We need a heavy-lift cargo octocopter, an eight-rotor drone that carries supplies to mountain huts and line crews where a helicopter costs too much. It has to lift 30 kg as four loads of up to 7.5 kg, each dropped on its own. Our slings end in steel rings, 15 mm inside, of 3 mm wire. Crews often pack one box up to 400 mm wide and 350 mm high, and that must hang clear between the legs. I want 18 minutes of hover with full cargo. If a rotor quits, it still has to come home loaded. Pilots will sometimes put it down at 1.5 m/s with the cargo on, and nothing should bend.

Pads are 4 m across, so the spinning propellers must stay inside that. For the road, one person folds it without tools, propellers still on, to fit a trailer 2 m wide. Four people carry it, so keep it under 60 kg with batteries and no cargo. Batteries get swapped in the field, in gloves, without tools, and nobody should be able to plug one in the wrong way round. It'll meet the odd shower on the way back, but it doesn't need an IP rating.

We'll build about 40 a year. Parts and labour should come in around €16,000 each. We're a small machine shop: we can't lay up carbon ourselves, and I won't pay more than €3,000 for any single tool. Buy in whatever somebody else already makes well.

---

**What it has to lift**

The pieces add up to about 56 kg with the packs, and the leads to about 3 kg. With 30 kg of cargo that is 89 kg, or 873 N, so each rotor holds 109 N in hover. For gusts and climbs I want more than twice that. A bought 38 x 20 inch carbon propeller gives about 104 N at 2,200 rpm and 260 N at 11 N·m. Eight give 2,080 N, 2.4 times the weight. I size the structure for 270 N per rotor.

Hover time sets the propeller. I expect 11.2 kW in loaded hover. Four 51.8 V packs of 18 Ah would hold 3.73 kWh, and 80% of that lasts only 16 minutes. So I buy semi-solid packs of 22 Ah, at about 245 Wh/kg. They hold 4.56 kWh, and 80% of that lasts 19.5 minutes. With 36 inch blades, power rises by 38/36 to 11.8 kW and the time drops to 18.5 minutes, which leaves little for cold or worn packs. So I take 38 inch, and the 4 m pad leaves room for it.

**Eight rotors on four arms**

Coaxial pairs on four plain arms would be simplest. With the same propellers they halve the disc area, which costs about √2 in power: 16 kW and 14 minutes. Larger blades would cure that, but at the same tip speed the motors need 1.4 times the torque. Eight straight arms keep the disc area, but need eight inner arms and eight root joints. I take four arms on the diagonals, each forked 625 mm from the centre into two tubes, 42° to either side. The motors stand 714 mm along the tubes, on a circle of 2.5 m.

The rotors of a pair are then 956 mm apart, and the propellers are 965 mm across. In one plane they would strike. So every second drive hangs upside down under its tube, which puts the propeller planes 183 mm apart.

**The arms and the body**

Bought carbon plate would be lighter, but it costs several times as much as aluminium, so the body is sheet aluminium and the inner arms are hollow 6061 profile. An arm is 40 mm wide, 54 mm deep at the body and 40 mm square outside it. The weakest section is where the front arms have an 8 mm hole for an antenna lead, 418 mm out. There, 540 N x 738 mm gives 398 N·m, and about 110 MPa on the net section before the hole's own stress concentration. 6061-T6 yields near 275.

At the root the moment becomes a push on the upper deck and a pull on the lower one, about 9 kN each. Screws alone would slip in their clearance holes, so two 10 mm dowels run through each arm and both decks. If one dowel took everything, the 2 mm lower deck would see 9,000 / (10 x 2) = 450 MPa. That calls for 7075. The upper deck is pushed edgewise and has the large hatches, so it is 3 mm. Both are laser-cut, with the dowel holes bored afterwards.

The tubes are bought carbon, 40 x 37 mm. Where one leaves its sleeve, 270 N x 580 mm over a section modulus of 1,680 mm³ is 93 MPa.

**A fold that carries 178 N·m**

The fold sits at the fork, so the swinging part is short. Thrust bends it with 270 N x 660 mm = 178 N·m. A clevis with two pins is cheap, but 0.1 mm of play over 30 mm lets the motor move 2 mm. I use flat faces pulled together by a large hand nut on a 50 x 3 trapezoidal thread. The moment loads the thread's rim with 178,000 / (π x 24.5²) = 94 N/mm. Over four turns, 0.8 mm deep, that is about 29 MPa.

A hand can't preload such a nut against vibration, so a spring leaf on the fork drops into 45 teeth on the nut. The nut can go back at most 8°, or 0.07 mm, until a finger lifts the leaf. A 6 mm coiled pin at one side is the hinge, and the bending from thrust bypasses it. Stub, sleeve and nut are turned and milled in 7075.

Upright tubes fold first, to 100°. Inverted ones stop at 85° and lie outside them. The outermost motors then stand 599 mm from the centre line, and their blades, parked about 30° off the tube, reach some 290 mm further: 1.78 m across.

**The drives**

Hover takes 4.6 N·m from a motor rated at 7 and good for 11 at peak, so no gearbox is needed. I buy the stator and magnet ring and make the housing, since turning is our trade. The shaft runs in two 6002 bearings. One sits between a shoulder and a circlip and takes thrust either way, so one motor serves upright and inverted. The other floats on a wave spring.

The motor mount is sawn from our own aluminium section. At 320 a year a die pays, and it gives seat, ring and ears in one cut. Four screws, driven from outside past the tube, release a whole motor once its lead guard is off and its leads are unplugged. The 120 A controller sits across the tube from the motor, in a finned case.

If a rotor stops, its opposite, which turns the same way, keeps its 109 N. To hold the heading, the other two of that hand rise to 164 N each, so that the three still carry half the weight. The other hand keeps the aircraft level, with 148 N on each of the two beside the gap and 70 N on each of the far two. The most is 164 N, which takes 6.9 N·m, just below the rating.

With the packs down to 47 V for landing, those two drives draw 55 A each, and 77 A in each phase lead. XT90 arm plugs are rated at 45 A and 4 mm phase plugs at 70 A, too little for the whole way home. So the arm plugs have 6 mm contacts for 90 A, potted in a printed shell of XT90 size, with a pin for one pole and a socket for the other so that they can't be turned round. The phase plugs are 5 mm ones for 90 A.

**Legs and cargo**

Each side of the gear is one bent tube, 22 x 2.5 mm, and it is the spring. A loaded landing brings ½ x 89 x 1.5² = 100 J. I estimate that the legs store 150 J in 7075 before they yield. In 6061 the stored energy falls with the square of the yield stress, to about 45 J, and they would stay bent. We bend the tube freshly quenched and age it afterwards.

The legs splay from the body to a track of 808 mm. At 350 mm above the floor there is 495 mm between them, and the rings hang 470 mm up. With rings 30 mm lower, a box 350 mm high would hang 40 mm off the floor and touch it in a hard landing, where the legs give about 48 mm. Two 16 x 8 mm rails carry four bought servo releases. In hover a 7.5 kg load puts 74 N on the pin, which needs roughly 30 N to pull. The servo is rated at 60.

**Packs, power and weather**

The packs stand in wells with one cut corner, so they go in one way only. Knurled screws lock them. The plugs are keyed, anti-spark and all wired alike. Two insulated copper plates between the decks share out about 215 A in hover, through an 80 A fuse for each drive. A shorted drive thus drops out alone. Each controller also has its own signal line.

Leads run inside the arms, through the folds and out at the tip lights, with bushes at the folds and the controllers. The covers are vacuum-formed ASA, and small caps and guards are printed, which needs no moulds. The flight controller has its own canopy under the packs, and a foam lip wipes each pack's foot. The two satellite receivers, which contain the compasses, stand on masts on the front arms, well above the heavy currents.

**Assembly and service**

Power plates go on the lower deck, then the finished inner arms on their dowels, then leg blocks, skirts and cables. The upper deck closes the body. With the battery deck off, the battery lugs and arm plugs can be reached through six hatches. Gear, rack and masts follow. Each motor is built on the bench and screwed to its tube, and the tube is bonded into its sleeve on a key that sets the rotor upright. The leads meet in plugs behind the tip light.

**Check**

- 30 kg in four loads: met on thrust and, in hover, at the releases, 7.5 kg each. Missed at full thrust and in a hard landing: a release is rated at 15 kg, or 147 N. With one load left, full thrust puts 7.5 x 2,080 / 66.5 = 235 N on it. In a landing at 1.5 m/s the legs push with about 4,200 N, which slows 89 kg at 47 m/s², so a load that still hangs pulls with 7.5 x (47 + 9.8) = 426 N. Releases rated for at least 45 kg must be bought.
- Sling rings: met. They are 21 mm across and 3 mm thick, and the slot is 22 x 3.6 mm.
- 18 minutes: not shown. 80% of 4.56 kWh is 3.65 kWh, and at 11.2 kW that lasts 19.5 minutes near sea level. At 2,000 m, thinner air raises the power by 10%, and 17.7 minutes are left. The buyer must say how high the huts lie; up there it needs packs that hold more, or less cargo. The hover power is an estimate, to be measured in flight.
- Under 60 kg: not shown. At about 59 kg, or 15 kg for each of four people, only 1 kg is left for cable sleeves, ties, small plugs, stronger releases and the redundant flight controller; to be weighed, and any excess taken out of the aluminium parts.
- Home on a lost rotor: to be flown. The thrust is there by calculation, and the plugs of the two hardest-worked drives carry 55 A and 77 A, both within their 90 A. Their motors then give 6.9 of their rated 7 N·m, so their heat is to be measured on that flight.
- Home on a lost flight controller: missed. There is only one, and without it 89 kg can fall on a crew. A bought redundant one that takes over by itself must replace it. Still to be worked out are which one fits under the packs, and how it takes over the lines to the eight drives.
- Landing at 1.5 m/s: to be drop-tested, with the stronger releases. The 100 J assumes that the rotors carry the weight until it stands. Cut at touchdown, they add about 50 J, all that the legs have left, and the legs give 59 mm. Thrust must stay on until then, or the tube needs a thicker wall.
- Box of 400 x 350 mm: met in flight and standing, if centred on all four rings. Hung 70 mm off the floor, it has 435 mm between the legs at its top, so 17 mm to spare on each side. A single ring is 88 mm off centre, and such a box mustn't hang from one. In a landing at 1.5 m/s the legs give about 48 mm, which leaves about 20 mm under it by calculation; to be drop-tested with the box on.
- 4 m pad: met, 3.47 m.
- 2 m trailer, by hand: met only while the blades stay parked, 1.78 m. A blade that swings out makes it 2.16 m, and pin friction alone holds a folded tube. So a road kit goes in the box: four webbing straps, which tie the folded tubes to the inner arms, and eight slotted foam blocks, each strapped to a tube to hold a blade where it is parked. All of it goes on by hand. Whether one person manages the whole fold is to be tried. The kit is to be tried on a closed road before anyone relies on it, since a loose blade can hit someone beside the road.
- Pack swap: met for no tools and one way round, with knurled screws and keyed plugs. The leads hang in front of the screws, so the plug comes off first; the reach in gloves is to be tested.
- Shower: to be tested. The covers shed rain but aren't tight.
- €16,000 and €3,000 a tool: not costed. Four arms instead of eight, bought tubes, propellers and electronics, laser-cut decks and printed caps serve the price. The section dies, the cover form and the foot mould are the tools to get prices for.

**Not yet fit for release**

The redundant flight controller, the stronger releases and the road kit are not in the model that follows. The first two must be built in and the third made up before release, and the tests above must be passed.

design.py (build123d, millimetres) builds the pieces and their assembly, and ends with product, the parts list, where each made piece names the folder of its shop programs. Its other words: bodies: what moves as one, the first standing still; joins: how the copies of a body hold; joints: a tree, each at 0 in the pose drawn; stops: copies that meet at the end of a range; cables: drawn only; order: each copy with the way it comes from, and how far; show: about six seconds of the product at work; limbs: a latch, tab or flap that bends as part of its piece; yearly: how many are made in a year; spec: the ratings, loads, sizes and flows of such a product; drives: what moves each axis; tools: tool points with their payload; balances: it walks, flies, swims or balances; tolerances: datums, sizes and fits that matter, by piece. Part 1 of 4:

FILE: design.py
"""Heavy-lift cargo octocopter: four forked arms, eight folding tubes, upright and inverted drives in turn."""
import functools
import math
from typing import NamedTuple

from build123d import *


# ---------------------------------------------------------------- layout; heights count from the plane of the arms
FORK_R, SPREAD, MOTOR_X = 625, 42, 714  # centre to fork, half the fork's angle, fork to motor
ARM_ANGLES = (-45, 45, 135, 225)
TUBE_D, TUBE_BORE = 40, 37
SKID_X, SKID_Z, FOOT_D = 404, -667, 36
ARM_Z = FOOT_D / 2 - SKID_Z

# ---------------------------------------------------------------- decks and battery box
SHEET, UPPER_T = 2, 3
LOWER_Z, UPPER_Z = -29, 25  # inner faces of the two decks
BELLY_Z, FLOOR_Z = LOWER_Z - SHEET, UPPER_Z + UPPER_T
BODY_X, BODY_Y, NOSE_X, SHOULDER_Y, WAIST_X, WAIST_Y = 235, 269, 125, 199, 207, 136
UPPER_DECK = [(WAIST_X, 195), (120, 250)]
SKIRT_X, TAB_YS, TAB_L = 201, (-68, 68), 20
BOX_X, BOX_Y, BOX_TOP, BOX_DECK_T, FRAME_T = 150, 133, 115, 3, 10
FRAME_TOP, FRAME_MID = BOX_TOP - BOX_DECK_T, BOX_X - FRAME_T / 2
FRAME_SKIN, FRAME_RIM, FRAME_RIB, BULKHEAD_SCREW_ZS = 1.5, 7, 10, (40, 99)
BATTERY_L, BATTERY_W, BATTERY_H, BATTERY_SHIFT = 250, 60, 145, 15
BATTERY_YS, BATTERY_SIDES, BATTERY_END = (-102, -34, 34, 102), (1, -1, -1, 1), BATTERY_SHIFT + BATTERY_L / 2
WELL_L, WELL_W, WELL_DEPTH, LOCK_Z = 230, 44, 50, 72  # the pack's foot in its well
WELL_KEY, WELL_PLAY, WELL_LEAD_IN, FRAME_LEAD_IN, SEAL_T, SEAL_LIP = 14, 0.5, 3, 1.5, 3, 0.8  # a cut corner lets a pack in one way only, and a foam lip wipes its foot
LEAD_Z, LEAD_PITCH, INLET_X, INLET_SCREW_Y = 146, 14, 186, 20
INLET_W, INLET_L, INLET_TOP, PLUG_H = 16, 30, FLOOR_Z + 10, 24  # QS8 anti-spark plug
INLET_WALL, INLET_DEPTH, INLET_KEY, INLET_PIN_D = 2, 12, 4, 7  # two cut corners mark the minus pole of plug, socket and deck
HUB_Y, HUB_L, HUB_W, BOARD_T, STANDOFF_H = 176, 110, 60, 1.6, 8  # hub in front, radio behind
HUB_HOLES = [(x, y) for x in (-50, 50) for y in (-25, 25)]
PILOT_HOLES = [(x, y) for x in (-15.25, 15.25) for y in (-15.25, 15.25)]  # 30.5 mm flight controller pattern
HUB_DRIVE_PLUGS, HUB_RELEASE_PLUGS = [(11 * k - 38.5, -24) for k in range(8)], [(x, 24) for x in (-39, -29, 29, 39)]
HUB_PILOT_PLUGS, HUB_INLET = [(-10, 24), (10, 24)], (-47, 0)
SHELF_Z = UPPER_Z + STANDOFF_H
DECK_WAYS, WAY_D = [(x, y) for x in (-78, 78) for y in (-HUB_Y, HUB_Y)] + [(0, -50)], 24
BELLY_WAYS, BELLY_WAY_D = [(x, y) for x in (-70, 70) for y in (-150, 150)], 10
HATCHES, HATCH_D = [(x, y) for x in (-72, 72) for y in (-72, 0, 72)], 60  # over the arm plugs, the fuses and the battery lugs
CANOPY_W, CANOPY_L, CANOPY_Y, CANOPY_TOP, CANOPY_WALL, CANOPY_LUG = 56, 100, -19, 62, 1.6, 2.4  # keeps drips off the flight controller
BUS_L, BUS_T, BUS_Z, XT90_PITCH, BUS_SOCKET_Y = 90, 1.5, -14, 11, 12
BUS_EAR, BUS_POST, BUS_TAP = [(30, 2), (80, 2), (80, 30), (57, 30), (30, 3)], (63, 16), (6, 50)
FEED_X, FEED_YS, FEED_D, PALM_T, BARREL_D, BARREL_FROM, BARREL_TO, CLINCH_D = 72, (9, 23), 7, 2, 9, 11, 25, 6.4  # ring lugs for 16 mm2 and M5
BUS_FUSE, BUS_FUSE_Y, ARM_FUSE, ARM_FUSE_R, FUSE_GAP = (10, 32), 84, (44, 14, 12), 118, 20  # in-line holders, and the gap between their two leads
BACKUP, BACKUP_AT = (30, 44, 12), (15, -142)  # the flight controller's second supply

# ---------------------------------------------------------------- covers: x, front, height of the ridge, height of the nose
COVER_BACK, COVER_RIM, COVER_WALL, COVER_SEAT, COVER_DRAFT, COVER_CORNER = 137, LOWER_Z + 0.3, 1.6, 1.3, 3, 8
COVER_ROWS = [(0, 268, 105, 84), (30, 268, 109, 85), (68, 268, 117, 87), (100, 267, 109, 82), (125, 262, 95, 76), (150, 251, 88, 72),
              (180, 233, 86, 72), (205, 217, 85, 74), (220, 207, 83, 73), (229, 197, 75, 67), (233, 186, 64, 58), (234, 176, 52, 48)]
COVER_POSTS = [(0, 218, 60), (-148, 186, 50), (148, 186, 50)]  # x, y, length of the standoff
DIMPLE_R, NOTCH_PLAY, LEAD_NOTCH_W, LEAD_NOTCH_Z = 3.5, 0.7, 30, 62

# ---------------------------------------------------------------- inner arm and fork, along the diagonal
ARM_W, ARM_WALL, ARM_CORNER = 40, 2.5, 4
ARM_START, ARM_END, TAPER_FROM, TAPER_TO = 148, 567, 300, 400
ARM_BOLTS = [(x, y) for x in (160, 270) for y in (-11, 11)]
# Two dowels run right through each arm and stand 3 clear of both decks. Either can take full thrust alone: 9 kN, or 450 MPa on the lower deck
ARM_PINS, ARM_PIN_D, ARM_PIN_L, ARM_PIN_PLAY = [(x, 0) for x, _ in ARM_BOLTS[::2]], 10, 65, 0.1
INSERT_L, INSERT_WAY = 24, (26, 13)
ARM_POCKET_X, ARM_POCKET_L, ARM_POCKET_W, ARM_POCKET_DEPTH = 215, 86, 28, 8
FORK_H, FORK_BACK, FORK_FLARE, FORK_FACE, FORK_EDGE, SOCKET_DEPTH = 45, -98, -55, 30, 1, 40
FORK_WINDOW_END, FORK_WINDOW_H, FORK_WINDOW_Y, FORK_POCKET_DEPTH = 2, 30, 23, 6
FORK_POCKETS = [[(-53, -17), (-30, -17), (-30, 17), (-53, 17)], [(-26, 2), (22, 2), (2, 19), (-26, 19)], [(-26, -2), (-26, -19), (2, -19), (22, -2)]]
CHEEK_X, CHEEK_L, CHEEK_H, CHEEK_T, CHEEK_PITCH = -83, 26, 28, 5, (7, 10)

# ---------------------------------------------------------------- folding joint, along the tube from the fork's centre
JOINT_X, PIN_X, PIN_Y, PIN_D, PIN_L, KNUCKLE_R = 54, 48, -16, 6, 26, 6
FOLDS = (100, 85)  # an inverted tube stops sooner, and lies clear outside its upright neighbour
PIN_GRIP = 0.04  # a coiled spring pin, tight in the tongue: about 6 N m of friction hold a folded tube on a slope of 20 degrees
KEY_Y, KEY_D, KEY_L, KEY_PROUD = 18.4, 3, 14, 5  # a dowel in the sleeve's floor and a notch in the tube set the rotor's axis within 0.2 degrees
LOCK_D, LOCK_PITCH, THREAD_FROM, THREAD_TO, WAY_BORE, SLEEVE_WAY = 50, 3, 34, 50, 18, 19  # the nut screws onto the stub, and its lip draws the sleeve's flange against it
THREAD_DEPTH, THREAD_TIP, THREAD_ANGLE, THREAD_PLAY = 1, 1.3, 30, 0.2  # shallow trapezoid: it bears grit and hasty hands, and full thrust with 30 MPa on its flanks
STUB_FLOOR, STUB_POCKET_D, STUB_FLAT, STUB_PILOT_D, TONGUE_T, TONGUE_PLAY = 37, 40, -10.8, 22, 14, 0.1
STUB_BOLTS = [(y, z) for y in (-6, 6) for z in (-13.5, 13.5)]
FLANGE_D, FLANGE_END, SLEEVE_D, SLEEVE_END, TUBE_START, SLIT_FROM, SLIT_W = 48, 61, 43, 134, 64, 98, 2.5
NUT_D, NUT_FROM, NUT_TO, NUT_RELIEF, FLUTES, FLUTE_R, FLUTE_DEPTH, NUT_TRAVEL = 58, 33, 67, (50, 56), 12, 6.5, 0.8, 47
# A leaf on the fork clicks over the nut's ratchet as it is tightened; the nut turns back only while a finger lifts the leaf's tab
RATCHET_D, RATCHET_TO, RATCHET_TEETH, TOOTH_Y, TOOTH_ROOT = 56, 39, 45, -13.5, 0.8
PAWL_T, PAWL_PRESS, PAWL_ROOT, PAWL_LIFT, PAWL_SCREWS = 0.6, 0.3, 13, 5, [(9, -28), (0.5, -33)]
PAWL = [(-6, -31), (23, TOOTH_Y - TOOTH_ROOT), (RATCHET_TO - 0.5, TOOTH_Y - TOOTH_ROOT), (RATCHET_TO - 0.5, -33), (30, -33), (27, -23), (-1.5, -39)]
COLLAR_L, COLLAR_D, LUG_W, LUG_Z, LUG_SCREW_Z, PINCH_GAP = 19, 46.5, 14, -33, -28, 2

# ---------------------------------------------------------------- drive: x along the tube from the motor's axis, z toward the motor
MOUNT_FROM, MOUNT_TO, MOUNT_D, MOUNT_BORE, SEAT_Z, PLATE_T, WAIST_W, TAIL_X = -41, 53, 46, 40.1, 29, 5, 36, -82
EAR_W, EAR_Z, EAR_END, KEEL_Z, PINCH_X, PINCH_Z, EAR_SCREW_Y = 16, -38, 30, -24, -9, -31, 4.5
WINDOW_XS, WINDOW_L, WINDOW_H, DOG_XS = (-19.5, 12.5), 11, 32, (-3, 26, 48)
MOTOR_BOLTS = [(x, y) for x in (-13, 13) for y in (-28, 28)]  # driven from outside, past the tube, so that a motor comes off whole
WING_L, WING_W, REGISTER_D, REGISTER_H = 38, 68, 38, 2
MOTOR_D, BASE_FLOOR, BASE_PAD, BASE_RIM, BASE_WALL, BASE_EDGE = 136, 31.5, 36.5, 42.5, 2, 2
BASE_SLITS, BASE_SLIT_ARC, BASE_SLIT_Z, BASE_SLIT_H, SAW_D = (35, 125, 215, 305), 40, 36, 3, 50
LEAD_SLIT, LEAD_SLIT_Z, DRAINS, DRAIN_R, DRAIN_W, DRAIN_ARC = 215, 33, 8, 55, 13, 22
STATOR_D, STATOR_BORE, STATOR_Z, STATOR_H, SLOTS, POLES, AIR_GAP = 121, 88, 44, 16, 36, 42, 0.7
BOSS_D, CARRIER_WALL, BEARING_ZS = 40, 2.5, (36, 57)
BEARING_BORE, BEARING_D, BEARING_W, INNER_RING_D, BALL_D = 15, 32, 9, 20.4, 4.8  # bearing 6002
BEARING_CORNER, SHOULDER_FILLET = 0.3, 0.2  # the corners of bearing 6002 clear the fillets of the shoulders that it seats on
RETAINER_T = 5  # it bridges the shaft's end, and stays flat while its screw clamps the inner rings with 8 kN
# The first bearing is pressed in between a shoulder and a circlip, and takes thrust both ways; the second floats on a wave spring, which preloads both with 89 N
WAVES, WAVE_T, WAVE_H, WAVE_PRESS, WAVE_BORE, CIRCLIP_T, CIRCLIP_D, CIRCLIP_GROOVE = 3, 0.4, 2, 0.2, 25, 1.2, 33.7, 1.3
BOSS_TOP = BEARING_ZS[1] + BEARING_W
YOKE_BORE, YOKE_TOP, WEB_Z, WEB_TOP, BELL_TOP, BELL_BORE = 131, 63.5, 74.5, 77, 80, 127
VENTS, VENT_L, VENT_H, VENT_Z, VENT_DEPTH = 8, 41, 8, 69.5, 9
HUB_D, HUB_BOLT_R, HUB_PILOT_D, ADAPTER_FLANGE, ADAPTER_D = 52, 21.5, 14, 3, 34
PROP_Z, PROP_HUB_H, PROP_HUB_D, PROP_BORE, PROP_BOLT_R, PROP_PLATE_T, PROP_PHASE = 87, 9, 38, 10, 11.5, 3, -2.5
# 38 x 20 inch blade, 104 N at 2200 rpm and 260 N at 11 N m: radius, chord, thickness, angle
BLADE_ROWS = [(10, 30, 8, 0), (36, 32, 8, 6), (60, 36, 8, 15), (88, 45, 8, 21), (118, 54, 8, 23), (155, 60, 8, 23), (200, 63, 7.5, 21.5), (250, 63, 7, 18),
              (300, 59, 6.5, 15), (350, 53, 5.5, 13), (400, 44, 4.5, 11.5), (445, 32, 3, 10.5), (482.5, 18, 2, 9.5)]
ESC_FROM, ESC_TO, ESC_W, LID_T, ESC_WALL, FIN_ROOT, FIN_TIP = -102, -20, 44, 3, 3, -70, -82
ESC_TOP, ESC_MID = EAR_Z - LID_T, (ESC_FROM + ESC_TO) / 2
FINS, FIN_SIZE, FIN_GAP = (11, 9), (4.2, 2.2), (3, 2.5)
LID_SCREWS = [(x, y) for x in (-82, -40) for y in (-17.5, 17.5)]
POWER_Y, POWER_Z, PHASE_YS, PHASE_Z, PHASE_XS = 15, -48, (-8, 0, 8), -54, (-84.6, -90, -95.4)
# Plugs in the leads, each slim enough to pass the fold's bushes: diameter and length
POWER_PLUG, SIGNAL_PLUG, PHASE_PLUG = (9, 36), (7, 24), (6.4, 18)
TIP_PLUG_X, POWER_LANES, SIGNAL_LANE, PHASE_PLUG_YS = -10, [(6, 6), (-6, 6)], (-5, -6), (10, -9, 10)  # behind the tip light, and in the lead guard
SADDLE_X, SADDLE_T, SADDLE_D, SADDLE_EAR, SADDLE_EAR_T, SADDLE_BOLT_Y, SADDLE_POST_W = -112, 10, 45, 31, 5, 27, 30
SADDLE_MID, SADDLE_WINDOW, SADDLE_WINDOW_Z, SPLIT = SADDLE_X + SADDLE_T / 2, (17, 9, 2.6), -29.5, 0.5
ESC_SCREWS = [(SADDLE_MID, -11.5), (SADDLE_MID, 11.5), (-16, EAR_SCREW_Y)]
GUARD_SCREWS, GUARD_H, GUARD_R, GUARD_BACK, GUARD_SIDE = [(SADDLE_MID, 0), (-76, 0)], 19, 70, -113, 20
CAP_BACK, CAP_W, CAP_TOP, CAP_BOTTOM = -126, 33, -24, -60
CAP_LUG, CAP_SCREW_Y, CAP_SCREW_Z = 5, 12.3, -48
SHROUD_FROM, SHROUD_TO, SHROUD_Z, SHROUD_LIP, SHROUD_SCREW_XS = 6, 48, -45, -34, (13, 24)
WHIP_X, WHIP_Z, WHIP_L, BRACKET_T, BRACKET_W, BRACKET_GAP = 42, -91, 171, 3, 39, 24
LIGHT_X, LIGHT_D, LIGHT_BORE, LENS_D, LENS_L, LENS_WALL, HOOD_W, HOOD_L, HOOD_Z = 66, 42, 32, 40, 23, 1.6, 22, 13, -35
LED_X, LED_BOARD_D, LED_INLET = 80, 27, (7.5, -7)

# ---------------------------------------------------------------- masts, landing gear and rack
MAST_R, MAST_D, MAST_TOP, BAND_L, BAND_T, BAND_BOLTS = 418, 18, 160, 28, 2.4, [(x, y) for x in (-7, 7) for y in (-26, 26)]
MAST_SOCKET_TOP, SEAT_NECK_Z, PUCK_Z, PUCK_D, PUCK_H = 40, 144, 168, 62, 12
LEG_D, LEG_WALL, LEG_X, LEG_Y, SKID_CORNER, LEG_BEND, FOOT_Y, FOOT_L = 22, 2.5, 129, 197, 617, 155, 318, 30
LEG_SEAT, LEG_FACE, LEG_PIN, LEG_MOUTH, LEG_BOSS_D, LEG_SOCKET_W = 14, 23, 40, 50, 28, 46  # down the leg from the deck
LEG_BOLTS = [(10, -17), (10, 17), (-12, 0)]
CLIP_AT, CLIP_L, CLIP_EAR, CLIP_EYE, CLIP_EYE_AT, CLIP_GAP = 120, 48, 4, 25, 14, 1.5
BRACE_D, BRACE_WALL, BRACE_TONGUE, BRACE_NECK, BRACE_PLUG = 16, 1.5, 8, 12, 20
RAIL_Y, RAIL_W, RAIL_T, RAIL_END, RAIL_BOLT_X, RAIL_DROP, RAIL_FOOT_X, RAIL_FOOT_T = 118, 16, 8, 172, 160, 7, 149, 5  # 180 MPa under the rated cargo at full thrust
HOOK_X, HOOK_W, HOOK_H, HOOK_BOLT_X, HOOK_PIN_Z, HOOK_TRAVEL, RING_D, RING_WIRE = 88, 31, 49, 11, -45, 7, 18, 3

LEG_DROP = math.hypot(SKID_X - LEG_X, BELLY_Z - SKID_Z)
LEG_SPLAY = math.degrees(math.atan2(SKID_X - LEG_X, BELLY_Z - SKID_Z))
LEG_RAKE = math.degrees(math.atan2(SKID_CORNER - LEG_Y, LEG_DROP))
LEG_TILT = math.degrees(math.atan2(math.hypot(SKID_X - LEG_X, SKID_CORNER - LEG_Y), BELLY_Z - SKID_Z))
LEG_HEADING = math.degrees(math.atan2(SKID_CORNER - LEG_Y, SKID_X - LEG_X))

# ---------------------------------------------------------------- frames of reference
BODY = Pos(0, 0, ARM_Z)
HALVES = [Rot(0, 0, 0), Rot(0, 0, 180)]
ARMS = [BODY * Rot(0, 0, a) for a in ARM_ANGLES]
FORKS = [a * Pos(FORK_R, 0, 0) for a in ARMS]
BRANCHES = [Rot(0, 0, -SPREAD), Rot(0, 0, SPREAD) * Rot(180, 0, 0)]  # upright, inverted
TUBES = [f * b for f in FORKS for b in BRANCHES]
LEVEL_TUBES = [f * Rot(0, 0, s * SPREAD) for f in FORKS for s in (-1, 1)]
DRIVES = [t * Pos(MOTOR_X, 0, 0) for t in TUBES]
ROTORS = [d * Rot(0, 0, PROP_PHASE) for d in DRIVES]
FRONT_DRIVES, REAR_DRIVES = DRIVES[:2] + DRIVES[6:], DRIVES[2:6]
MASTS = [a * Pos(MAST_R, 0, 0) for a in (ARMS[0], ARMS[3])]
LEG_PLANE = Location(Plane((LEG_X, 0, BELLY_Z), x_dir=(0, 1, 0), z_dir=Vector(1, 0, 0).rotate(Axis.Y, -LEG_SPLAY)))
LEG_ENDS = [Location(Plane((s * LEG_Y, 0, 0), x_dir=Vector(-s, 0, 0).rotate(Axis.Z, s * LEG_RAKE), z_dir=Vector(0, -1, 0).rotate(Axis.Z, s * LEG_RAKE))) for s in (-1, 1)]
LEGS = [BODY * h * LEG_PLANE for h in HALVES]
LEG_SOCKETS = [h * Pos(LEG_X, s * LEG_Y, BELLY_Z) * Rot(0, 0, s * LEG_HEADING) for h in HALVES for s in (-1, 1)]
DOWN_LEG = Rot(0, 180 - LEG_TILT, 0)  # in a socket: z down the leg
EYE = (LEG_ENDS[1] * Pos(CLIP_EYE, 0, CLIP_AT + CLIP_EYE_AT)).position + Vector(0, 0, CLIP_GAP / 2 + CLIP_EAR + BRACE_TONGUE / 2)
BRACE_X, _, BRACE_Z = (LEG_PLANE * Pos(EYE)).position
BRACE_L = 2 * (EYE.X - BRACE_NECK - 2)
RAIL_Z = BRACE_Z - RAIL_DROP
HOOKS = [BODY * h * Pos(x, -RAIL_Y, RAIL_Z) for h in HALVES for x in (-HOOK_X, HOOK_X)]
BAYS = [Pos(0, y, 0) * HALVES[s < 0] for y, s in zip(BATTERY_YS, BATTERY_SIDES)]
BATTERIES = [BODY * bay for bay in BAYS]
OUTLETS = [a * Pos(BUS_L / 2, s * BUS_SOCKET_Y, BUS_Z + BUS_T) for a in ARMS for s in (-1, 1)]

# ---------------------------------------------------------------- holes
UP, DOWN, OUT, IN, RIGHT = (0, 0, 1), (0, 0, -1), (1, 0, 0), (-1, 0, 0), (0, -1, 0)
LOW = (Align.CENTER, Align.CENTER, Align.MIN)
PITCH = {3: 0.5, 4: 0.7, 5: 0.8, 6: 1.0}
CLEAR = {3: 3.4, 4: 4.5, 5: 5.5, 6: 6.6}
SUNK_HEAD = 2.24  # ISO 10642: head over thread diameter
DRILL_POINT = 0.3  # of the diameter, at 118 degrees


class Holes(NamedTuple):
    """Like holes: their mouths, the way into the piece, size and depth. A tapped or sunk hole has its screw's size."""
    at: list
    way: tuple
    d: float
    depth: float
    kind: str = "through"  # or blind, flat, reamed, tapped, tapped through, sunk


def on_z(points, z):
    return [(x, y, z) for x, y in points]


def ring_of(radius, count, start=0):
    return [tuple(Vector(radius, 0).rotate(Axis.Z, start + 360 * k / count))[:2] for k in range(count)]


def mirrored(quarter):
    """A closed outline from its first quadrant."""
    half = quarter + [(-x, y) for x, y in reversed(quarter)]
    return half + [(x, -y) for x, y in reversed(half)]


def cut_holes(*groups):
    for h in groups:
        with Locations(*[Plane(p, z_dir=h.way) for p in h.at]):
            Cylinder((CLEAR[h.d] if h.kind == "sunk" else h.d) / 2, h.depth, align=LOW, mode=Mode.SUBTRACT)
            if h.kind == "sunk":
                Cone(SUNK_HEAD * h.d / 2, 0, SUNK_HEAD * h.d / 2, align=LOW, mode=Mode.SUBTRACT)
            if h.kind in ("blind", "tapped"):
                d, depth = (h.d, h.depth) if h.kind == "blind" else (h.d - PITCH[h.d], h.depth + 2 * PITCH[h.d])
                Cylinder(d / 2, depth, align=LOW, mode=Mode.SUBTRACT)
                with Locations((0, 0, depth)):
                    Cone(d / 2, 0, DRILL_POINT * d, align=LOW, mode=Mode.SUBTRACT)


def seats(holes, grip=0):
    """Where the heads bear of screws that reach these holes through so much."""
    return [Location(Plane(Vector(p) - Vector(holes.way) * grip, z_dir=-Vector(holes.way))) for p in holes.at]


def outline(points, radius=0, plane=Plane.XY):
    with BuildSketch(plane) as sketch:
        with BuildLine():
            FilletPolyline(*points, radius=radius, close=True) if radius else Polyline(*points, close=True)
        make_face()
    return sketch.sketch


def turn(outside, inside, axis=Axis.Z):
    """Revolves a section, given as its outside and its inside in (radius, place along the axis)."""
    plane = Plane.XZ if axis == Axis.Z else Plane((0, 0, 0), x_dir=(0, 1, 0), z_dir=(0, 0, -1))
    revolve(outline(outside + inside[::-1], plane=plane), axis)


def rims_of(part, radius):
    """A turned part's round edges of one radius, from the lowest up."""
    return part.edges().filter_by(GeomType.CIRCLE).filter_by(lambda e: math.isclose(e.radius, radius)).sort_by(Axis.Z)


def keyed(grow=0):
    """The outline of a battery socket, grown all round."""
    with BuildSketch() as shell:
        Rectangle(INLET_W + 2 * grow, INLET_L + 2 * grow)
        chamfer(shell.vertices().group_by(Axis.Y)[-1], INLET_KEY + (2 - math.sqrt(2)) * grow)
        fillet(shell.vertices(), 1)
    return shell.sketch


def well(grow=0, past=0):
    """The outline of a pack's foot, grown on three sides; its lock end lies flush with the side frame, or runs past it."""
    back, end, side = BATTERY_END - WELL_L - grow, BATTERY_END + past, WELL_W / 2 + grow
    return outline([(back, side), (back, WELL_KEY - side), (back + WELL_KEY, -side), (end, -side), (end, side)], 4)


def hollow_corners(face):
    """The inside corners of a flat outline, where a cutter leaves its radius."""
    return [v for v in face.vertices() if sum(face.is_inside(Vector(v) + Vector(x, y)) for x, y in ring_of(0.05, 24, 7)) > 13]


# ================================================================ body
DECK_BOLTS, DECK_PINS = ([tuple((Rot(0, 0, a) * Pos(x, y)).position)[:2] for a in ARM_ANGLES for x, y in points] for points in (ARM_BOLTS, ARM_PINS))
LOWER_PIN_HOLES, UPPER_PIN_HOLES = (Holes(on_z(DECK_PINS, z), DOWN, ARM_PIN_D + ARM_PIN_PLAY, t, "reamed") for z, t in ((LOWER_Z, SHEET), (FLOOR_Z, UPPER_T)))
BLOCK_BOLTS = [tuple((s * Pos(x, y)).position)[:2] for s in LEG_SOCKETS for x, y in LEG_BOLTS]
TABS = [(s * (SKIRT_X + SHEET / 2), y) for s in (-1, 1) for y in TAB_YS]
CARRIER_BOLTS = [(0, -45), (0, 45)]
FRAME_BOLTS = [(s * FRAME_MID, y) for s in (1, -1) for y in BATTERY_YS]
INLETS = [(s * INLET_X, y) for y, s in zip(BATTERY_YS, BATTERY_SIDES)]
INLET_BOLTS = [(x, y + s * INLET_SCREW_Y) for x, y in INLETS for s in (-1, 1)]
POSTS = [(s * x, -s * y) for s in (1, -1) for x, y, _ in COVER_POSTS]
STANDOFFS = [(x, y + s * HUB_Y) for s in (-1, 1) for x, y in HUB_HOLES] + PILOT_HOLES
STANDOFF_HOLES = Holes(on_z(STANDOFFS, FLOOR_Z), DOWN, 4.2, UPPER_T, "reamed")
CANOPY_HOLES = Holes([(s * (CANOPY_W / 2 + 5), CANOPY_Y, FLOOR_Z) for s in (-1, 1)], DOWN, 3, UPPER_T, "tapped through")


def deck_holes(*more):
    """What both decks are pierced for: arms, legs and skirts."""
    with BuildSketch() as holes:
        for points, d in ((DECK_BOLTS, CLEAR[6]), (BLOCK_BOLTS, CLEAR[5]), *more):
            with Locations(*points):
                Circle(d / 2)
        with Locations(*TABS):
            Rectangle(SHEET + 0.3, TAB_L + 0.3)
    return holes.sketch


def make_lower_deck():
    with BuildPart() as deck:
        with BuildSketch(Plane.XY.offset(BELLY_Z)) as plan:
            Polygon(*mirrored([(WAIST_X, WAIST_Y), (BODY_X, WAIST_Y), (BODY_X, SHOULDER_Y), (NOSE_X, BODY_Y)]), align=None)
            for y, radius in ((BODY_Y, 70), (SHOULDER_Y, 25), (WAIST_Y, 3)):
                fillet([v for v in plan.vertices() if abs(abs(v.Y) - y) < 1e-6 and (y < BODY_Y or abs(v.X) == NOSE_X)], radius)
            add(deck_holes((CARRIER_BOLTS, CLEAR[3]), (BELLY_WAYS, BELLY_WAY_D)), mode=Mode.SUBTRACT)
        extrude(amount=SHEET)
        cut_holes(LOWER_PIN_HOLES)
    return deck.part


def make_upper_deck():
    with BuildPart() as deck:
        with BuildSketch(Plane.XY.offset(UPPER_Z)):
            add(outline(mirrored(UPPER_DECK), 12))
            add(deck_holes((FRAME_BOLTS, CLEAR[4]), (POSTS + INLET_BOLTS, CLEAR[3]), (DECK_WAYS, WAY_D), (HATCHES, HATCH_D)), mode=Mode.SUBTRACT)
            with Locations(*[bay * Pos(INLET_X, 0) for bay in BAYS]):
                add(keyed(0.3), mode=Mode.SUBTRACT)
        extrude(amount=UPPER_T)
        cut_holes(STANDOFF_HOLES, UPPER_PIN_HOLES, CANOPY_HOLES)
    return deck.part


def make_skirt():
    with BuildPart() as skirt:
        with BuildSketch():
            RectangleRounded(2 * WAIST_Y, UPPER_Z - LOWER_Z, 1)
            with Locations(*[(y, 0) for y in TAB_YS]):
                Rectangle(TAB_L, UPPER_Z - LOWER_Z + 2 * SHEET)
        extrude(amount=SHEET)
    return skirt.part


BLOCK_HOLES = [Holes(on_z(LEG_BOLTS, UPPER_Z), DOWN, CLEAR[5], UPPER_Z - LOWER_Z), Holes([(3, 0, UPPER_Z)], DOWN, 20, UPPER_Z - LOWER_Z)]


def make_leg_block():  # carries a leg's moment into both decks
    with BuildPart() as block:
        with BuildSketch(Plane.XY.offset(LOWER_Z)):
            Polygon(*LEG_BOLTS, align=None)
            offset(amount=5.5)
        extrude(amount=UPPER_Z - LOWER_Z)
        cut_holes(*BLOCK_HOLES)
    return block.part


FRAME_FOOT_HOLES = Holes([(FRAME_MID, y, FLOOR_Z) for y in BATTERY_YS], UP, 4, 10, "tapped")
FRAME_TOP_HOLES = Holes([(FRAME_MID, y, FRAME_TOP) for y in BATTERY_YS[::3]], DOWN, 4, 10, "tapped")
FRAME_END_HOLES = [Holes([(FRAME_MID, s * BOX_Y, z) for z in BULKHEAD_SCREW_ZS], (0, -s, 0), 4, FRAME_RIM, "tapped through") for s in (-1, 1)]
FRAME_LOCK_HOLES = Holes([(BOX_X - FRAME_T, y, LOCK_Z) for y in BATTERY_YS], OUT, CLEAR[5], FRAME_T)


def make_side_frame():
    with BuildPart() as frame:
        with BuildSketch(Plane.YZ.offset(BOX_X - FRAME_T)):
            with Locations((0, (FLOOR_Z + FRAME_TOP) / 2)):
                Rectangle(2 * BOX_Y, FRAME_TOP - FLOOR_Z)
        extrude(amount=FRAME_T)
        chamfer(frame.edges().filter_by(Axis.Y).group_by(Axis.Z)[-1].sort_by(Axis.X)[0], FRAME_LEAD_IN)
        with BuildSketch(Plane.YZ.offset(BOX_X - FRAME_T)) as bays:
            with Locations((0, (FLOOR_Z + FRAME_TOP) / 2)):
                Rectangle(2 * (BOX_Y - FRAME_RIM), FRAME_TOP - FLOOR_Z - 10)
            with Locations(*[(y, LOCK_Z) for y in BATTERY_YS]):
                Rectangle(FRAME_RIB, FRAME_TOP, mode=Mode.SUBTRACT)
            fillet(bays.vertices(), 5.5)
        extrude(amount=FRAME_T - FRAME_SKIN, mode=Mode.SUBTRACT)
        cut_holes(FRAME_FOOT_HOLES, FRAME_TOP_HOLES, *FRAME_END_HOLES, FRAME_LOCK_HOLES)
    return frame.part


def make_bulkhead():
    with BuildPart() as wall:
        with BuildSketch():
            with Locations((0, (FLOOR_Z + BOX_TOP) / 2)):
                RectangleRounded(2 * BOX_X, BOX_TOP - FLOOR_Z, 1)
            with Locations(*[(s * FRAME_MID, z) for s in (-1, 1) for z in BULKHEAD_SCREW_ZS]):
                Circle(CLEAR[4] / 2, mode=Mode.SUBTRACT)
            with Locations(*[(x, 55) for x in (-75, 0, 75)]):  # air to the bays
                SlotOverall(62, 36, mode=Mode.SUBTRACT)
        extrude(amount=SHEET)
    return wall.part


def make_battery_deck():
    with BuildPart() as deck:
        with BuildSketch(Plane.XY.offset(FRAME_TOP)):
            RectangleRounded(2 * BOX_X, 2 * BOX_Y, 1)
            with Locations(*BAYS):
                add(well(WELL_PLAY), mode=Mode.SUBTRACT)
            with Locations(*[(s * x, y) for s in (-1, 1) for x, y, _ in FRAME_TOP_HOLES.at]):
                Circle(CLEAR[4] / 2, mode=Mode.SUBTRACT)
        extrude(amount=BOX_DECK_T)
    return deck.part


def make_well_seal():
    with BuildPart() as seal:
        with BuildSketch(Plane.XY.offset(FRAME_TOP - SEAL_T)):
            RectangleRounded(2 * BATTERY_END - 1, 2 * BOX_Y - 1, 1)
            with Locations(*BAYS):
                add(well(-SEAL_LIP, FRAME_T), mode=Mode.SUBTRACT)
        extrude(amount=SEAL_T)
    return seal.part


def make_avionics_canopy():
    with BuildPart() as canopy:
        with BuildSketch(Plane.XY.offset(FLOOR_Z)):
            with Locations((0, CANOPY_Y)):
                SlotCenterToCenter(2 * CANOPY_HOLES.at[1][0], 9)
        extrude(amount=CANOPY_LUG)
        for wall, mode in ((0, Mode.ADD), (CANOPY_WALL, Mode.SUBTRACT)):
            with BuildSketch(Plane.XY.offset(FLOOR_Z)):
                with Locations((0, CANOPY_Y)):
                    RectangleRounded(CANOPY_W - 2 * wall, CANOPY_L - 2 * wall, 6 - wall)
            extrude(amount=CANOPY_TOP - FLOOR_Z - wall, mode=mode)
        with Locations((0, CANOPY_Y, FLOOR_Z)):
            Box(LEAD_NOTCH_W, CANOPY_L, CANOPY_TOP - FLOOR_Z - 2 * CANOPY_WALL, align=LOW, mode=Mode.SUBTRACT)
        cut_holes(Holes(CANOPY_HOLES.at, UP, CLEAR[3], CANOPY_LUG))
    return canopy.part


def cover_section(x, front, ridge, nose, wall, bottom):
    """Back wall, ridge, roof, nose and front wall at one place across the cover; all lean in by the draft."""
    lean = math.tan(math.radians(COVER_DRAFT))
    place = lambda y, z: Vector(x * (1 - lean * (z - LOWER_Z) / BODY_X), -y, z)
    corner = max(0, abs(x) - COVER_ROWS[-1][0] + COVER_CORNER)
    back = COVER_BACK + COVER_CORNER - math.sqrt((COVER_CORNER - wall) ** 2 - 0.9 * corner ** 2)
    fall = (ridge - nose) / (front - back)
    ridge, nose, ridge_r, nose_r = ridge - fall * wall, nose + fall * wall / 2, 9 - 1.25 * wall, 0.3 * (front - back) + 2 - 0.2 * wall
    heel, crest = (place(back + lean * (z - LOWER_Z), z) for z in (bottom, ridge))
    toe, brow = (place(front - lean * (z - LOWER_Z), z) for z in (bottom, nose))
    roof = (brow - crest).normalized()
    a, b = crest + (heel - crest).normalized() * ridge_r, crest + roof * ridge_r
    c, d = brow - roof * nose_r, brow + (toe - brow).normalized() * nose_r
    return Wire([Edge.make_line(heel, a), Edge.make_bezier(a, crest, b), Edge.make_line(b, c), Edge.make_bezier(c, brow, d), Edge.make_line(d, toe), Edge.make_line(toe, heel)])


@functools.cache
def cover_body(wall=0, bottom=COVER_RIM):
    """The outside of the cover or, with a wall, the room in it: a loft through even sections, with a dimple for each screw."""
    rows = [(-x, *rest) for x, *rest in COVER_ROWS[:0:-1]] + COVER_ROWS
    ridge, nose = (Edge.make_spline([Vector(r[0], r[1], r[k]) for r in rows], parameters=list(range(len(rows)))).geom_adaptor() for k in (2, 3))
    fine = [(*ridge.Value(k / 100).Coord(), nose.Value(k / 100).Z()) for k in range(100 * len(rows) - 99)]
    within = lambda x, k: min(r[k] - math.sqrt(max(0, wall ** 2 - (r[0] - x) ** 2)) for r in fine if abs(r[0] - x) <= wall + 1e-6)
    sections = [cover_section(x, *(within(x, k) for k in (1, 2, 3)), wall, bottom) for x in (r[0] * (1 - wall / rows[-1][0]) for r in fine[::50])]
    with BuildPart() as body:
        add(Solid.make_loft(sections))
        with Locations(*[(x, -y, FLOOR_Z + length + COVER_WALL - wall) for x, y, length in COVER_POSTS]):
            Cone(DIMPLE_R + 0.4 * wall, DIMPLE_R + 0.4 * wall + 12, 12, align=LOW, mode=Mode.SUBTRACT)
    return body.part


COVER_HOLES = Holes([(x, -y, FLOOR_Z + length + COVER_SEAT) for x, y, length in COVER_POSTS], DOWN, 3.6, COVER_SEAT)
COVER_SPOTS = Holes([(x, y, z + 1) for x, y, z in COVER_HOLES.at], DOWN, 6.5, 1, "flat")


def cover_notches():
    """The tops of the notches for the arms, the upper deck and the signal leads."""
    with BuildSketch(Plane.XY.offset(UPPER_Z + NOTCH_PLAY)) as arms:
        with PolarLocations(TAPER_FROM, 2, -135, 180):
            Rectangle(80, ARM_W + 2 * NOTCH_PLAY)
    with BuildSketch(Plane.XY.offset(FLOOR_Z + NOTCH_PLAY)) as deck:
        Rectangle(2 * (WAIST_X + 1), 2 * (COVER_BACK + 25))
    with BuildSketch(Plane.XY.offset(LEAD_NOTCH_Z)) as leads:
        Rectangle(LEAD_NOTCH_W, 2 * (COVER_BACK + 25))
    return arms.sketch, deck.sketch, leads.sketch


def make_cover():
    with BuildPart() as cover:
        add(cover_body())
        add(cover_body(COVER_WALL, LOWER_Z - 1), mode=Mode.SUBTRACT)
        for notch in cover_notches():
            extrude(notch, -100, mode=Mode.SUBTRACT)
        cut_holes(COVER_HOLES, COVER_SPOTS)
    return cover.part


FEED_HOLES = Holes([(s * FEED_X, s * y, BUS_T) for s in (1, -1) for y in FEED_YS], DOWN, CLINCH_D, BUS_T, "reamed")
BUS_POSTS = [[(s * BUS_POST[0], s * flip * BUS_POST[1]) for s in (1, -1)] for flip in (1, -1)]


def make_bus_plate():
    """Minus lies below; plus is the same plate turned over, so that no ear stands above another."""
    with BuildPart() as plate:
        with BuildSketch():
            RectangleRounded(BUS_L, BUS_L, 5, rotation=45)
            with PolarLocations(0, 2):
                add(outline(BUS_EAR))
            with Locations(*BUS_POSTS[0]):
                Circle(CLEAR[3] / 2, mode=Mode.SUBTRACT)
            with GridLocations(2 * BUS_TAP[0], 2 * BUS_TAP[1], 2, 2):  # the thin leads are soldered in here
                Circle(1.3, mode=Mode.SUBTRACT)
        extrude(amount=BUS_T)
        fillet([e for e in plate.edges().filter_by(Axis.Z) if abs(abs(e.center().X) - BUS_EAR[1][0]) < 1e-6], 4)
        cut_holes(FEED_HOLES)
    return plate.part


BUS_SCREW_HOLES = [Holes(on_z(posts, BUS_Z + XT90_PITCH * k), DOWN, 2.4, 11, "flat") for k, posts in enumerate(BUS_POSTS)]
CARRIER_HOLES = Holes(on_z(CARRIER_BOLTS, LOWER_Z), UP, 2.4, 10, "flat")


def make_bus_carrier():
    with BuildPart() as carrier:
        with BuildSketch(Plane.XY.offset(LOWER_Z)):
            for post, _ in (*BUS_POSTS, CARRIER_BOLTS):
                SlotCenterPoint((0, 0), post, 16)
        extrude(amount=3)
        for points, top in ((BUS_POSTS[0], BUS_Z), (BUS_POSTS[1], BUS_Z + XT90_PITCH), (CARRIER_BOLTS, BUS_Z - 3)):
            with Locations(*on_z(points, LOWER_Z)):
                Cylinder(5, top - LOWER_Z, align=LOW)
        cut_holes(*BUS_SCREW_HOLES, CARRIER_HOLES)
    return carrier.part


def make_hub_board():
    with BuildPart() as board:
        with BuildSketch():
            RectangleRounded(HUB_L, HUB_W, 3)
            with Locations(*HUB_HOLES):
                Circle(1.6, mode=Mode.SUBTRACT)
        extrude(amount=BOARD_T)
    return board.part


# ================================================================ inner arms and forks
ARM_STATIONS = [(ARM_START, LOWER_Z, UPPER_Z), (TAPER_FROM, LOWER_Z, UPPER_Z), (TAPER_TO, -ARM_W / 2, ARM_W / 2), (ARM_END, -ARM_W / 2, ARM_W / 2)]
ARM_VOID = ARM_W - 2 * ARM_WALL
CHEEK_BOLTS = [(u * CHEEK_PITCH[0], v * CHEEK_PITCH[1]) for u, v in ((1, 1), (-1, -1), (1, -1), (-1, 1))]
ARM_TOP_HOLES = Holes(on_z(ARM_BOLTS, UPPER_Z), DOWN, 6, UPPER_Z - ARM_VOID / 2, "tapped through")
ARM_BOTTOM_HOLES = Holes(on_z(ARM_BOLTS, LOWER_Z), UP, 6, -LOWER_Z - ARM_VOID / 2, "tapped through")
ARM_PIN_HOLES = Holes(on_z(ARM_PINS, UPPER_Z), DOWN, ARM_PIN_D - 0.02, UPPER_Z - LOWER_Z, "reamed")
ARM_CROSS_HOLES = Holes([(FORK_R + CHEEK_X + x, ARM_W / 2, z) for x, z in CHEEK_BOLTS], RIGHT, CLEAR[4], ARM_W)
MAST_LEAD_HOLE = Holes([(MAST_R, 0, ARM_W / 2)], DOWN, 8, ARM_WALL)


def arm_section(x, low, high, width=ARM_W, corner=ARM_CORNER):
    with BuildSketch(Plane.YZ.offset(x)) as section:
        with Locations((0, (low + high) / 2)):
            RectangleRounded(width, high - low, corner)
    return section.sketch


def arm_void():
    return arm_section(0, -ARM_VOID / 2, ARM_VOID / 2, ARM_VOID, 2)


def make_rear_arm():
    with BuildPart() as arm:
        loft([arm_section(*station) for station in ARM_STATIONS], ruled=True)
        extrude(arm_void(), ARM_END, mode=Mode.SUBTRACT)
        with BuildSketch(Plane.XY.offset(LOWER_Z)):
            with Locations((ARM_POCKET_X, 0)):
                RectangleRounded(ARM_POCKET_L, ARM_POCKET_W, 7)
        extrude(amount=ARM_POCKET_DEPTH, mode=Mode.SUBTRACT)
        cut_holes(ARM_TOP_HOLES, ARM_BOTTOM_HOLES, ARM_PIN_HOLES, ARM_CROSS_HOLES)
    return arm.part


def make_front_arm():
    with BuildPart() as arm:
        add(make_rear_arm())
        cut_holes(MAST_LEAD_HOLE)
    return arm.part


INSERT_W, INSERT_X = ARM_VOID - 0.3, FORK_R + CHEEK_X - INSERT_L / 2
INSERT_HOLES = Holes([(x, INSERT_W / 2, z) for x, _, z in ARM_CROSS_HOLES.at], RIGHT, CLEAR[4], INSERT_W)


def make_arm_insert():  # takes the cheek screws' squeeze, and keeps the cables off their threads
    with BuildPart() as insert_:
        with BuildSketch(Plane.YZ.offset(INSERT_X)):
            RectangleRounded(INSERT_W, INSERT_W, 3)
            RectangleRounded(*INSERT_WAY, 4.2, mode=Mode.SUBTRACT)
        extrude(amount=INSERT_L)
        cut_holes(INSERT_HOLES)
    return insert_.part


def on_face(branch, points, *size):
    """Holes in one of the fork's two faces."""
    return Holes([tuple((branch * Pos(FORK_FACE, y, z)).position) for y, z in points], tuple((branch * Pos(IN)).position), *size)


FORK_FACE_HOLES = [[on_face(b, [(0, 0)], WAY_BORE, 30, "blind"), on_face(b, [(0, 0)], STUB_PILOT_D, 3.3, "flat"), on_face(b, STUB_BOLTS, 5, 11, "tapped")] for b in BRANCHES]
FORK_WAY = Holes([(FORK_BACK + SOCKET_DEPTH, 0, 0)], OUT, 25, 64, "blind")
FORK_CROSS_HOLES = Holes([(CHEEK_X + x, FORK_H / 2, z) for x, z in CHEEK_BOLTS], RIGHT, CLEAR[4], FORK_H)
PAWL_HOLES = [Holes([tuple((b * Pos(x, y, FORK_H / 2)).position) for x, y in PAWL_SCREWS], way, 3, (FORK_H - FORK_WINDOW_H) / 2, "tapped through") for b, way in zip(BRANCHES, (DOWN, UP))]
SOCKET_W = ARM_W + 0.2


def fork_plan():
    side = [(FORK_BACK, -FORK_H / 2), (FORK_FLARE, -FORK_H / 2), *[tuple((BRANCHES[0] * Pos(FORK_FACE, s * FORK_H / 2)).position)[:2] for s in (-1, 1)]]
    with BuildSketch() as plan:
        Polygon(*side, *[(x, -y) for x, y in reversed(side)], align=None)
        fillet(plan.vertices().filter_by_position(Axis.X, FORK_FLARE - 1, FORK_FLARE + 1), 30)
    return plan.sketch


def make_fork():
    with BuildPart() as fork:
        extrude(fork_plan(), FORK_H / 2, both=True)
        chamfer(fork.edges().filter_by(Plane.XY), FORK_EDGE)
        with BuildSketch(Plane.YZ.offset(FORK_BACK)):
            RectangleRounded(SOCKET_W, SOCKET_W, ARM_CORNER + 0.1)
        extrude(amount=SOCKET_DEPTH, mode=Mode.SUBTRACT)
        for s in (-1, 1):
            with BuildSketch(Plane((FORK_WINDOW_END - 35, s * FORK_WINDOW_Y, 0), x_dir=OUT, z_dir=(0, s, 0))):
                RectangleRounded(70, FORK_WINDOW_H, 3.5)
            extrude(amount=FORK_H, mode=Mode.SUBTRACT)
            for corners in FORK_POCKETS:
                extrude(outline(corners, 3.5, Plane.XY.offset(s * FORK_H / 2)), FORK_POCKET_DEPTH, dir=(0, 0, -s), mode=Mode.SUBTRACT)
        cut_holes(FORK_WAY, FORK_CROSS_HOLES, *FORK_FACE_HOLES[0], *FORK_FACE_HOLES[1], *PAWL_HOLES)
    return fork.part


CHEEK_HOLES = [Holes(on_z(CHEEK_BOLTS[:2], CHEEK_T), DOWN, CLEAR[4], CHEEK_T), Holes(on_z(CHEEK_BOLTS[2:], CHEEK_T), DOWN, 4, CHEEK_T, "tapped through")]


def make_cheek_plate():
    with BuildPart() as plate:
        with BuildSketch():
            RectangleRounded(CHEEK_L, CHEEK_H, 4)
        extrude(amount=CHEEK_T)
        cut_holes(*CHEEK_HOLES)
    return plate.part


# ================================================================ folding joints
NOSE_R = LOCK_D / 2 - THREAD_DEPTH - 0.1
STUB_OUT = [(STUB_PILOT_D / 2 - 0.45, FORK_FACE - 2), (STUB_PILOT_D / 2 - 0.05, FORK_FACE - 1.6), (STUB_PILOT_D / 2 - 0.05, FORK_FACE), (21.5, FORK_FACE), (21.5, THREAD_FROM),
            (NOSE_R, THREAD_FROM), (LOCK_D / 2, THREAD_FROM + 1.1), (LOCK_D / 2, THREAD_TO - 1.1), (NOSE_R, THREAD_TO), (NOSE_R, JOINT_X - 0.5), (NOSE_R - 0.5, JOINT_X)]
STUB_IN = [(WAY_BORE / 2, FORK_FACE - 2), (WAY_BORE / 2, JOINT_X)]
STUB_HOLES = Holes([(STUB_FLOOR, y, z) for y, z in STUB_BOLTS], IN, CLEAR[5], STUB_FLOOR - FORK_FACE)
PIN_SPOT = Holes([(PIN_X, PIN_Y, 22)], DOWN, 8, 22 - PIN_L / 2, "flat")
PIN_HOLE = Holes([(PIN_X, PIN_Y, PIN_L / 2)], DOWN, PIN_D, PIN_L / 2 + 21, "reamed")
TONGUE_HOLE = Holes([(PIN_X, PIN_Y, TONGUE_T / 2)], DOWN, PIN_D, TONGUE_T, "reamed")
KEY_HOLE = Holes([(JOINT_X, KEY_Y, 0)], OUT, KEY_D - 0.02, TUBE_START - JOINT_X, "reamed")


def folded(fold):
    """x along the folded tube; the tongue's back then lies on the floor of its slot."""
    return Pos(PIN_X, PIN_Y) * Rot(0, 0, -fold)


def fold_relief(fold):
    """What the sleeve's flange sweeps through as it folds."""
    at = lambda along, across: (folded(fold) * Pos(along, across)).position
    with BuildSketch() as relief:
        with BuildLine():
            round_ = CenterArc((PIN_X, PIN_Y), KNUCKLE_R, 0, -fold)
            stop = FilletPolyline(round_ @ 1, at(KNUCKLE_R, -10), at(14, -10), radius=3.2)
            Polyline(stop @ 1, (JOINT_X + 6, (stop @ 1).Y), (JOINT_X + 6, PIN_Y), round_ @ 0)
        make_face()
    return relief.sketch


def thread_grooves(root, side, start, end):
    """The right-hand groove of the lock's thread, turn by turn from start; side is 1 outside and -1 inside."""
    height = THREAD_DEPTH + 0.3
    tip, mouth = THREAD_TIP / 2, THREAD_TIP / 2 + height * math.tan(math.radians(THREAD_ANGLE / 2))
    with BuildPart() as groove:
        with BuildLine() as path:
            Helix(LOCK_PITCH, LOCK_PITCH, root)
        sweep(outline([(root, -tip), (root + side * height, -mouth), (root + side * height, mouth), (root, tip)], plane=Plane.XZ), path.line, is_frenet=True)
    return [Plane.YZ.offset(start + k * LOCK_PITCH) * groove.part for k in range(math.ceil((end - start) / LOCK_PITCH))]


STUB_GROOVE_X = 32
NUT_GROOVE_X = STUB_GROOVE_X - LOCK_PITCH / 2 + 0.1  # drawn tight, the nut bears on one flank

def make_hinge_stub(fold=FOLDS[0]):
    with BuildPart() as stub:
        turn(STUB_OUT, STUB_IN, Axis.X)
        for groove in thread_grooves(LOCK_D / 2 - THREAD_DEPTH, 1, STUB_GROOVE_X, THREAD_TO + 1):
            add(groove, mode=Mode.SUBTRACT)
        with BuildSketch(Plane.YZ.offset(STUB_FLOOR)) as pocket:
            Circle(STUB_POCKET_D / 2)
            split(bisect_by=Plane.YZ.offset(STUB_FLAT))
            fillet(pocket.vertices().filter_by_position(Axis.X, STUB_FLAT - 1, STUB_FLAT + 1), 4.2)
        extrude(amount=JOINT_X, mode=Mode.SUBTRACT)
        with Locations(folded(fold) * Pos(0, -KNUCKLE_R)):
            Box(24, 20, TONGUE_T + TONGUE_PLAY, align=(Align.CENTER, Align.MIN, Align.CENTER), mode=Mode.SUBTRACT)
        extrude(fold_relief(fold), LOCK_D, both=True, mode=Mode.SUBTRACT)
        cut_holes(STUB_HOLES, PIN_SPOT, PIN_HOLE)
    return stub.part


def make_inverted_stub():
    return make_hinge_stub(FOLDS[1])


SLEEVE_OUT = [(FLANGE_D / 2, PIN_X - KNUCKLE_R), (FLANGE_D / 2, FLANGE_END), (SLEEVE_D / 2, FLANGE_END), (SLEEVE_D / 2, SLEEVE_END - 0.4), (SLEEVE_D / 2 - 0.4, SLEEVE_END)]
SLEEVE_IN = [(SLEEVE_WAY / 2, PIN_X - KNUCKLE_R), (SLEEVE_WAY / 2, TUBE_START), (TUBE_D / 2 + 0.1, TUBE_START), (TUBE_D / 2 + 0.1, SLEEVE_END - 0.4), (TUBE_D / 2 + 0.5, SLEEVE_END)]
SLIT_SAW_D = 32
SLIT_SAW_Y = (TUBE_D + SLIT_SAW_D) / 2 - 0.5


def make_hinge_sleeve():
    with BuildPart() as sleeve:
        turn(SLEEVE_OUT, SLEEVE_IN, Axis.X)
        with BuildPart(mode=Mode.SUBTRACT):  # all beyond the joint face but the tongue, whose round end clears the slot
            with Locations((JOINT_X, 0, 0)):
                Box(20, NUT_D, NUT_D, align=(Align.MAX, Align.CENTER, Align.CENTER))
            with BuildSketch():
                with Locations((PIN_X, PIN_Y)):
                    Circle(KNUCKLE_R - 0.2)
                    Polygon((0, 0.2 - KNUCKLE_R), (2, -KNUCKLE_R), (10, -KNUCKLE_R), (10, KNUCKLE_R), (2, KNUCKLE_R), (0, KNUCKLE_R - 0.2), align=None)
            extrude(amount=TONGUE_T / 2, both=True, mode=Mode.SUBTRACT)
        with BuildSketch():
            with Locations((SLEEVE_END, SLIT_SAW_Y), (SLEEVE_END, -SLIT_SAW_Y)):
                SlotCenterToCenter(2 * (SLEEVE_END - SLIT_FROM), SLIT_SAW_D)
        extrude(amount=SLIT_W / 2, both=True, mode=Mode.SUBTRACT)
        cut_holes(TONGUE_HOLE, KEY_HOLE)
    return sleeve.part


NUT_CORE_R, NUT_ROOT_R, LIP_R = FLANGE_D / 2 + THREAD_PLAY, LOCK_D / 2 + THREAD_PLAY, SLEEVE_D / 2 + 0.15
NUT_OUT = [(RATCHET_D / 2 - 1.7, NUT_FROM), (RATCHET_D / 2, NUT_FROM + 2), (RATCHET_D / 2, RATCHET_TO), (NUT_D / 2 - 0.5, RATCHET_TO), (NUT_D / 2, RATCHET_TO + 0.5),
           (NUT_D / 2, NUT_TO - 1.5), (NUT_D / 2 - 1.5, NUT_TO)]
NUT_IN = [(NUT_ROOT_R + 0.1, NUT_FROM), (NUT_CORE_R, NUT_FROM + 1.1), (NUT_CORE_R, FLANGE_END), (LIP_R + 0.4, FLANGE_END), (LIP_R, FLANGE_END + 0.4), (LIP_R, NUT_TO)]


def ratchet_gaps():
    """Each gap has a seat that lies level under the pawl, and a flank square to it."""
    with BuildSketch() as gap:
        with Locations((TOOTH_Y, FORK_H / 2 + PAWL_PRESS)):
            RectangleRounded(4, 3, TOOTH_ROOT, align=(Align.MAX, Align.MIN))
    with BuildSketch(Plane.YZ.offset(NUT_FROM)) as gaps:
        with PolarLocations(0, RATCHET_TEETH):
            add(gap.sketch)
    return gaps.sketch


def make_lock_nut():
    with BuildPart() as nut:
        turn(NUT_OUT, NUT_IN, Axis.X)
        with BuildSketch(Plane.YZ.offset(NUT_RELIEF[0])):
            Circle(NUT_ROOT_R + 0.1)
        extrude(amount=NUT_RELIEF[1] - NUT_RELIEF[0], mode=Mode.SUBTRACT)
        for groove in thread_grooves(NUT_ROOT_R, -1, NUT_GROOVE_X, NUT_RELIEF[0] + 1):
            add(groove, mode=Mode.SUBTRACT)
        with BuildSketch(Plane.YZ):
            with PolarLocations(NUT_D / 2 + FLUTE_R - FLUTE_DEPTH, FLUTES, 15):
                Circle(FLUTE_R)
        extrude(amount=NUT_TO, mode=Mode.SUBTRACT)
        extrude(ratchet_gaps(), RATCHET_TO - NUT_FROM, dir=OUT, mode=Mode.SUBTRACT)
    return nut.part


def make_lock_pawl():
    with BuildPart() as pawl:
        with BuildSketch(Plane.XY.offset(FORK_H / 2)):
            add(outline(PAWL, 1))
            with Locations(*PAWL_SCREWS):
                Circle(1.6, mode=Mode.SUBTRACT)
        extrude(amount=PAWL_T)
    return pawl.part


def pinch_holes(x, z, width, d):
    """A screw across a slit: clear through the first ear, tapped in the second."""
    ear = (width - PINCH_GAP) / 2
    return [Holes([(x, width / 2, z)], RIGHT, CLEAR[d], ear + 1), Holes([(x, -PINCH_GAP / 2, z)], RIGHT, d, ear, "tapped through")]


COLLAR_HOLES = pinch_holes(COLLAR_L / 2, LUG_SCREW_Z, LUG_W, 4)


def make_sleeve_collar():
    with BuildPart() as collar:
        with BuildSketch(Plane.YZ) as section:
            Circle(COLLAR_D / 2)
            RectangleRounded(LUG_W, -LUG_Z, 2, align=(Align.CENTER, Align.MAX))
            fillet(hollow_corners(section.face()), 2.6)
            Circle(SLEEVE_D / 2 + 0.05, mode=Mode.SUBTRACT)
            Rectangle(PINCH_GAP, 40, align=(Align.CENTER, Align.MAX), mode=Mode.SUBTRACT)
        extrude(amount=COLLAR_L)
        cut_holes(*COLLAR_HOLES)
    return collar.part


def make_arm_tube():
    with BuildPart() as tube:
        turn(*[[(d / 2, TUBE_START - MOTOR_X), (d / 2, MOUNT_TO)] for d in (TUBE_D, TUBE_BORE)], Axis.X)
        cut_holes(Holes([(x, TUBE_D / 2, 0) for x in DOG_XS], RIGHT, 4.1, TUBE_D))
        with BuildSketch(Plane.XZ):  # the key's notch, cut in one set-up with the holes
            with Locations((TUBE_START - MOTOR_X, 0)):
                SlotCenterToCenter(2 * KEY_PROUD + 1, KEY_D + 0.1)
        extrude(amount=-TUBE_D, mode=Mode.SUBTRACT)
    return tube.part


# ================================================================ drives
MOUNT_REGISTER = Holes([(0, 0, SEAT_Z)], DOWN, REGISTER_D + 0.1, REGISTER_H + 0.5, "flat")
MOUNT_TOP_HOLES = [Holes(on_z(MOTOR_BOLTS, SEAT_Z), DOWN, CLEAR[5], PLATE_T), Holes(on_z(GUARD_SCREWS[1:], SEAT_Z), DOWN, 3, PLATE_T, "tapped through")]
SHROUD_SCREWS = [(x, EAR_SCREW_Y) for x in SHROUD_SCREW_XS]
MOUNT_EAR_HOLES = Holes(on_z(ESC_SCREWS[2:] + SHROUD_SCREWS, EAR_Z), UP, 3, 8, "tapped")
DOG_HOLES = [Holes([(x, s * MOUNT_D / 2, 0) for x in DOG_XS], (0, -s, 0), 4, 3.5, "tapped through") for s in (-1, 1)]
MOUNT_PINCH_HOLES = pinch_holes(PINCH_X, PINCH_Z, EAR_W, 5)


def mount_section():
    """The extrusion: a ring with the motor's seat above and the pinch ears below."""
    with BuildSketch(Plane.YZ.offset(TAIL_X)) as section:
        Circle(MOUNT_D / 2)
        Rectangle(WAIST_W, SEAT_Z, align=(Align.CENTER, Align.MIN))
        Rectangle(EAR_W, -EAR_Z, align=(Align.CENTER, Align.MAX))
        with Locations((0, SEAT_Z - PLATE_T / 2)):
            Rectangle(WING_W, PLATE_T)
        fillet(hollow_corners(section.face()), 2)
    return section.sketch
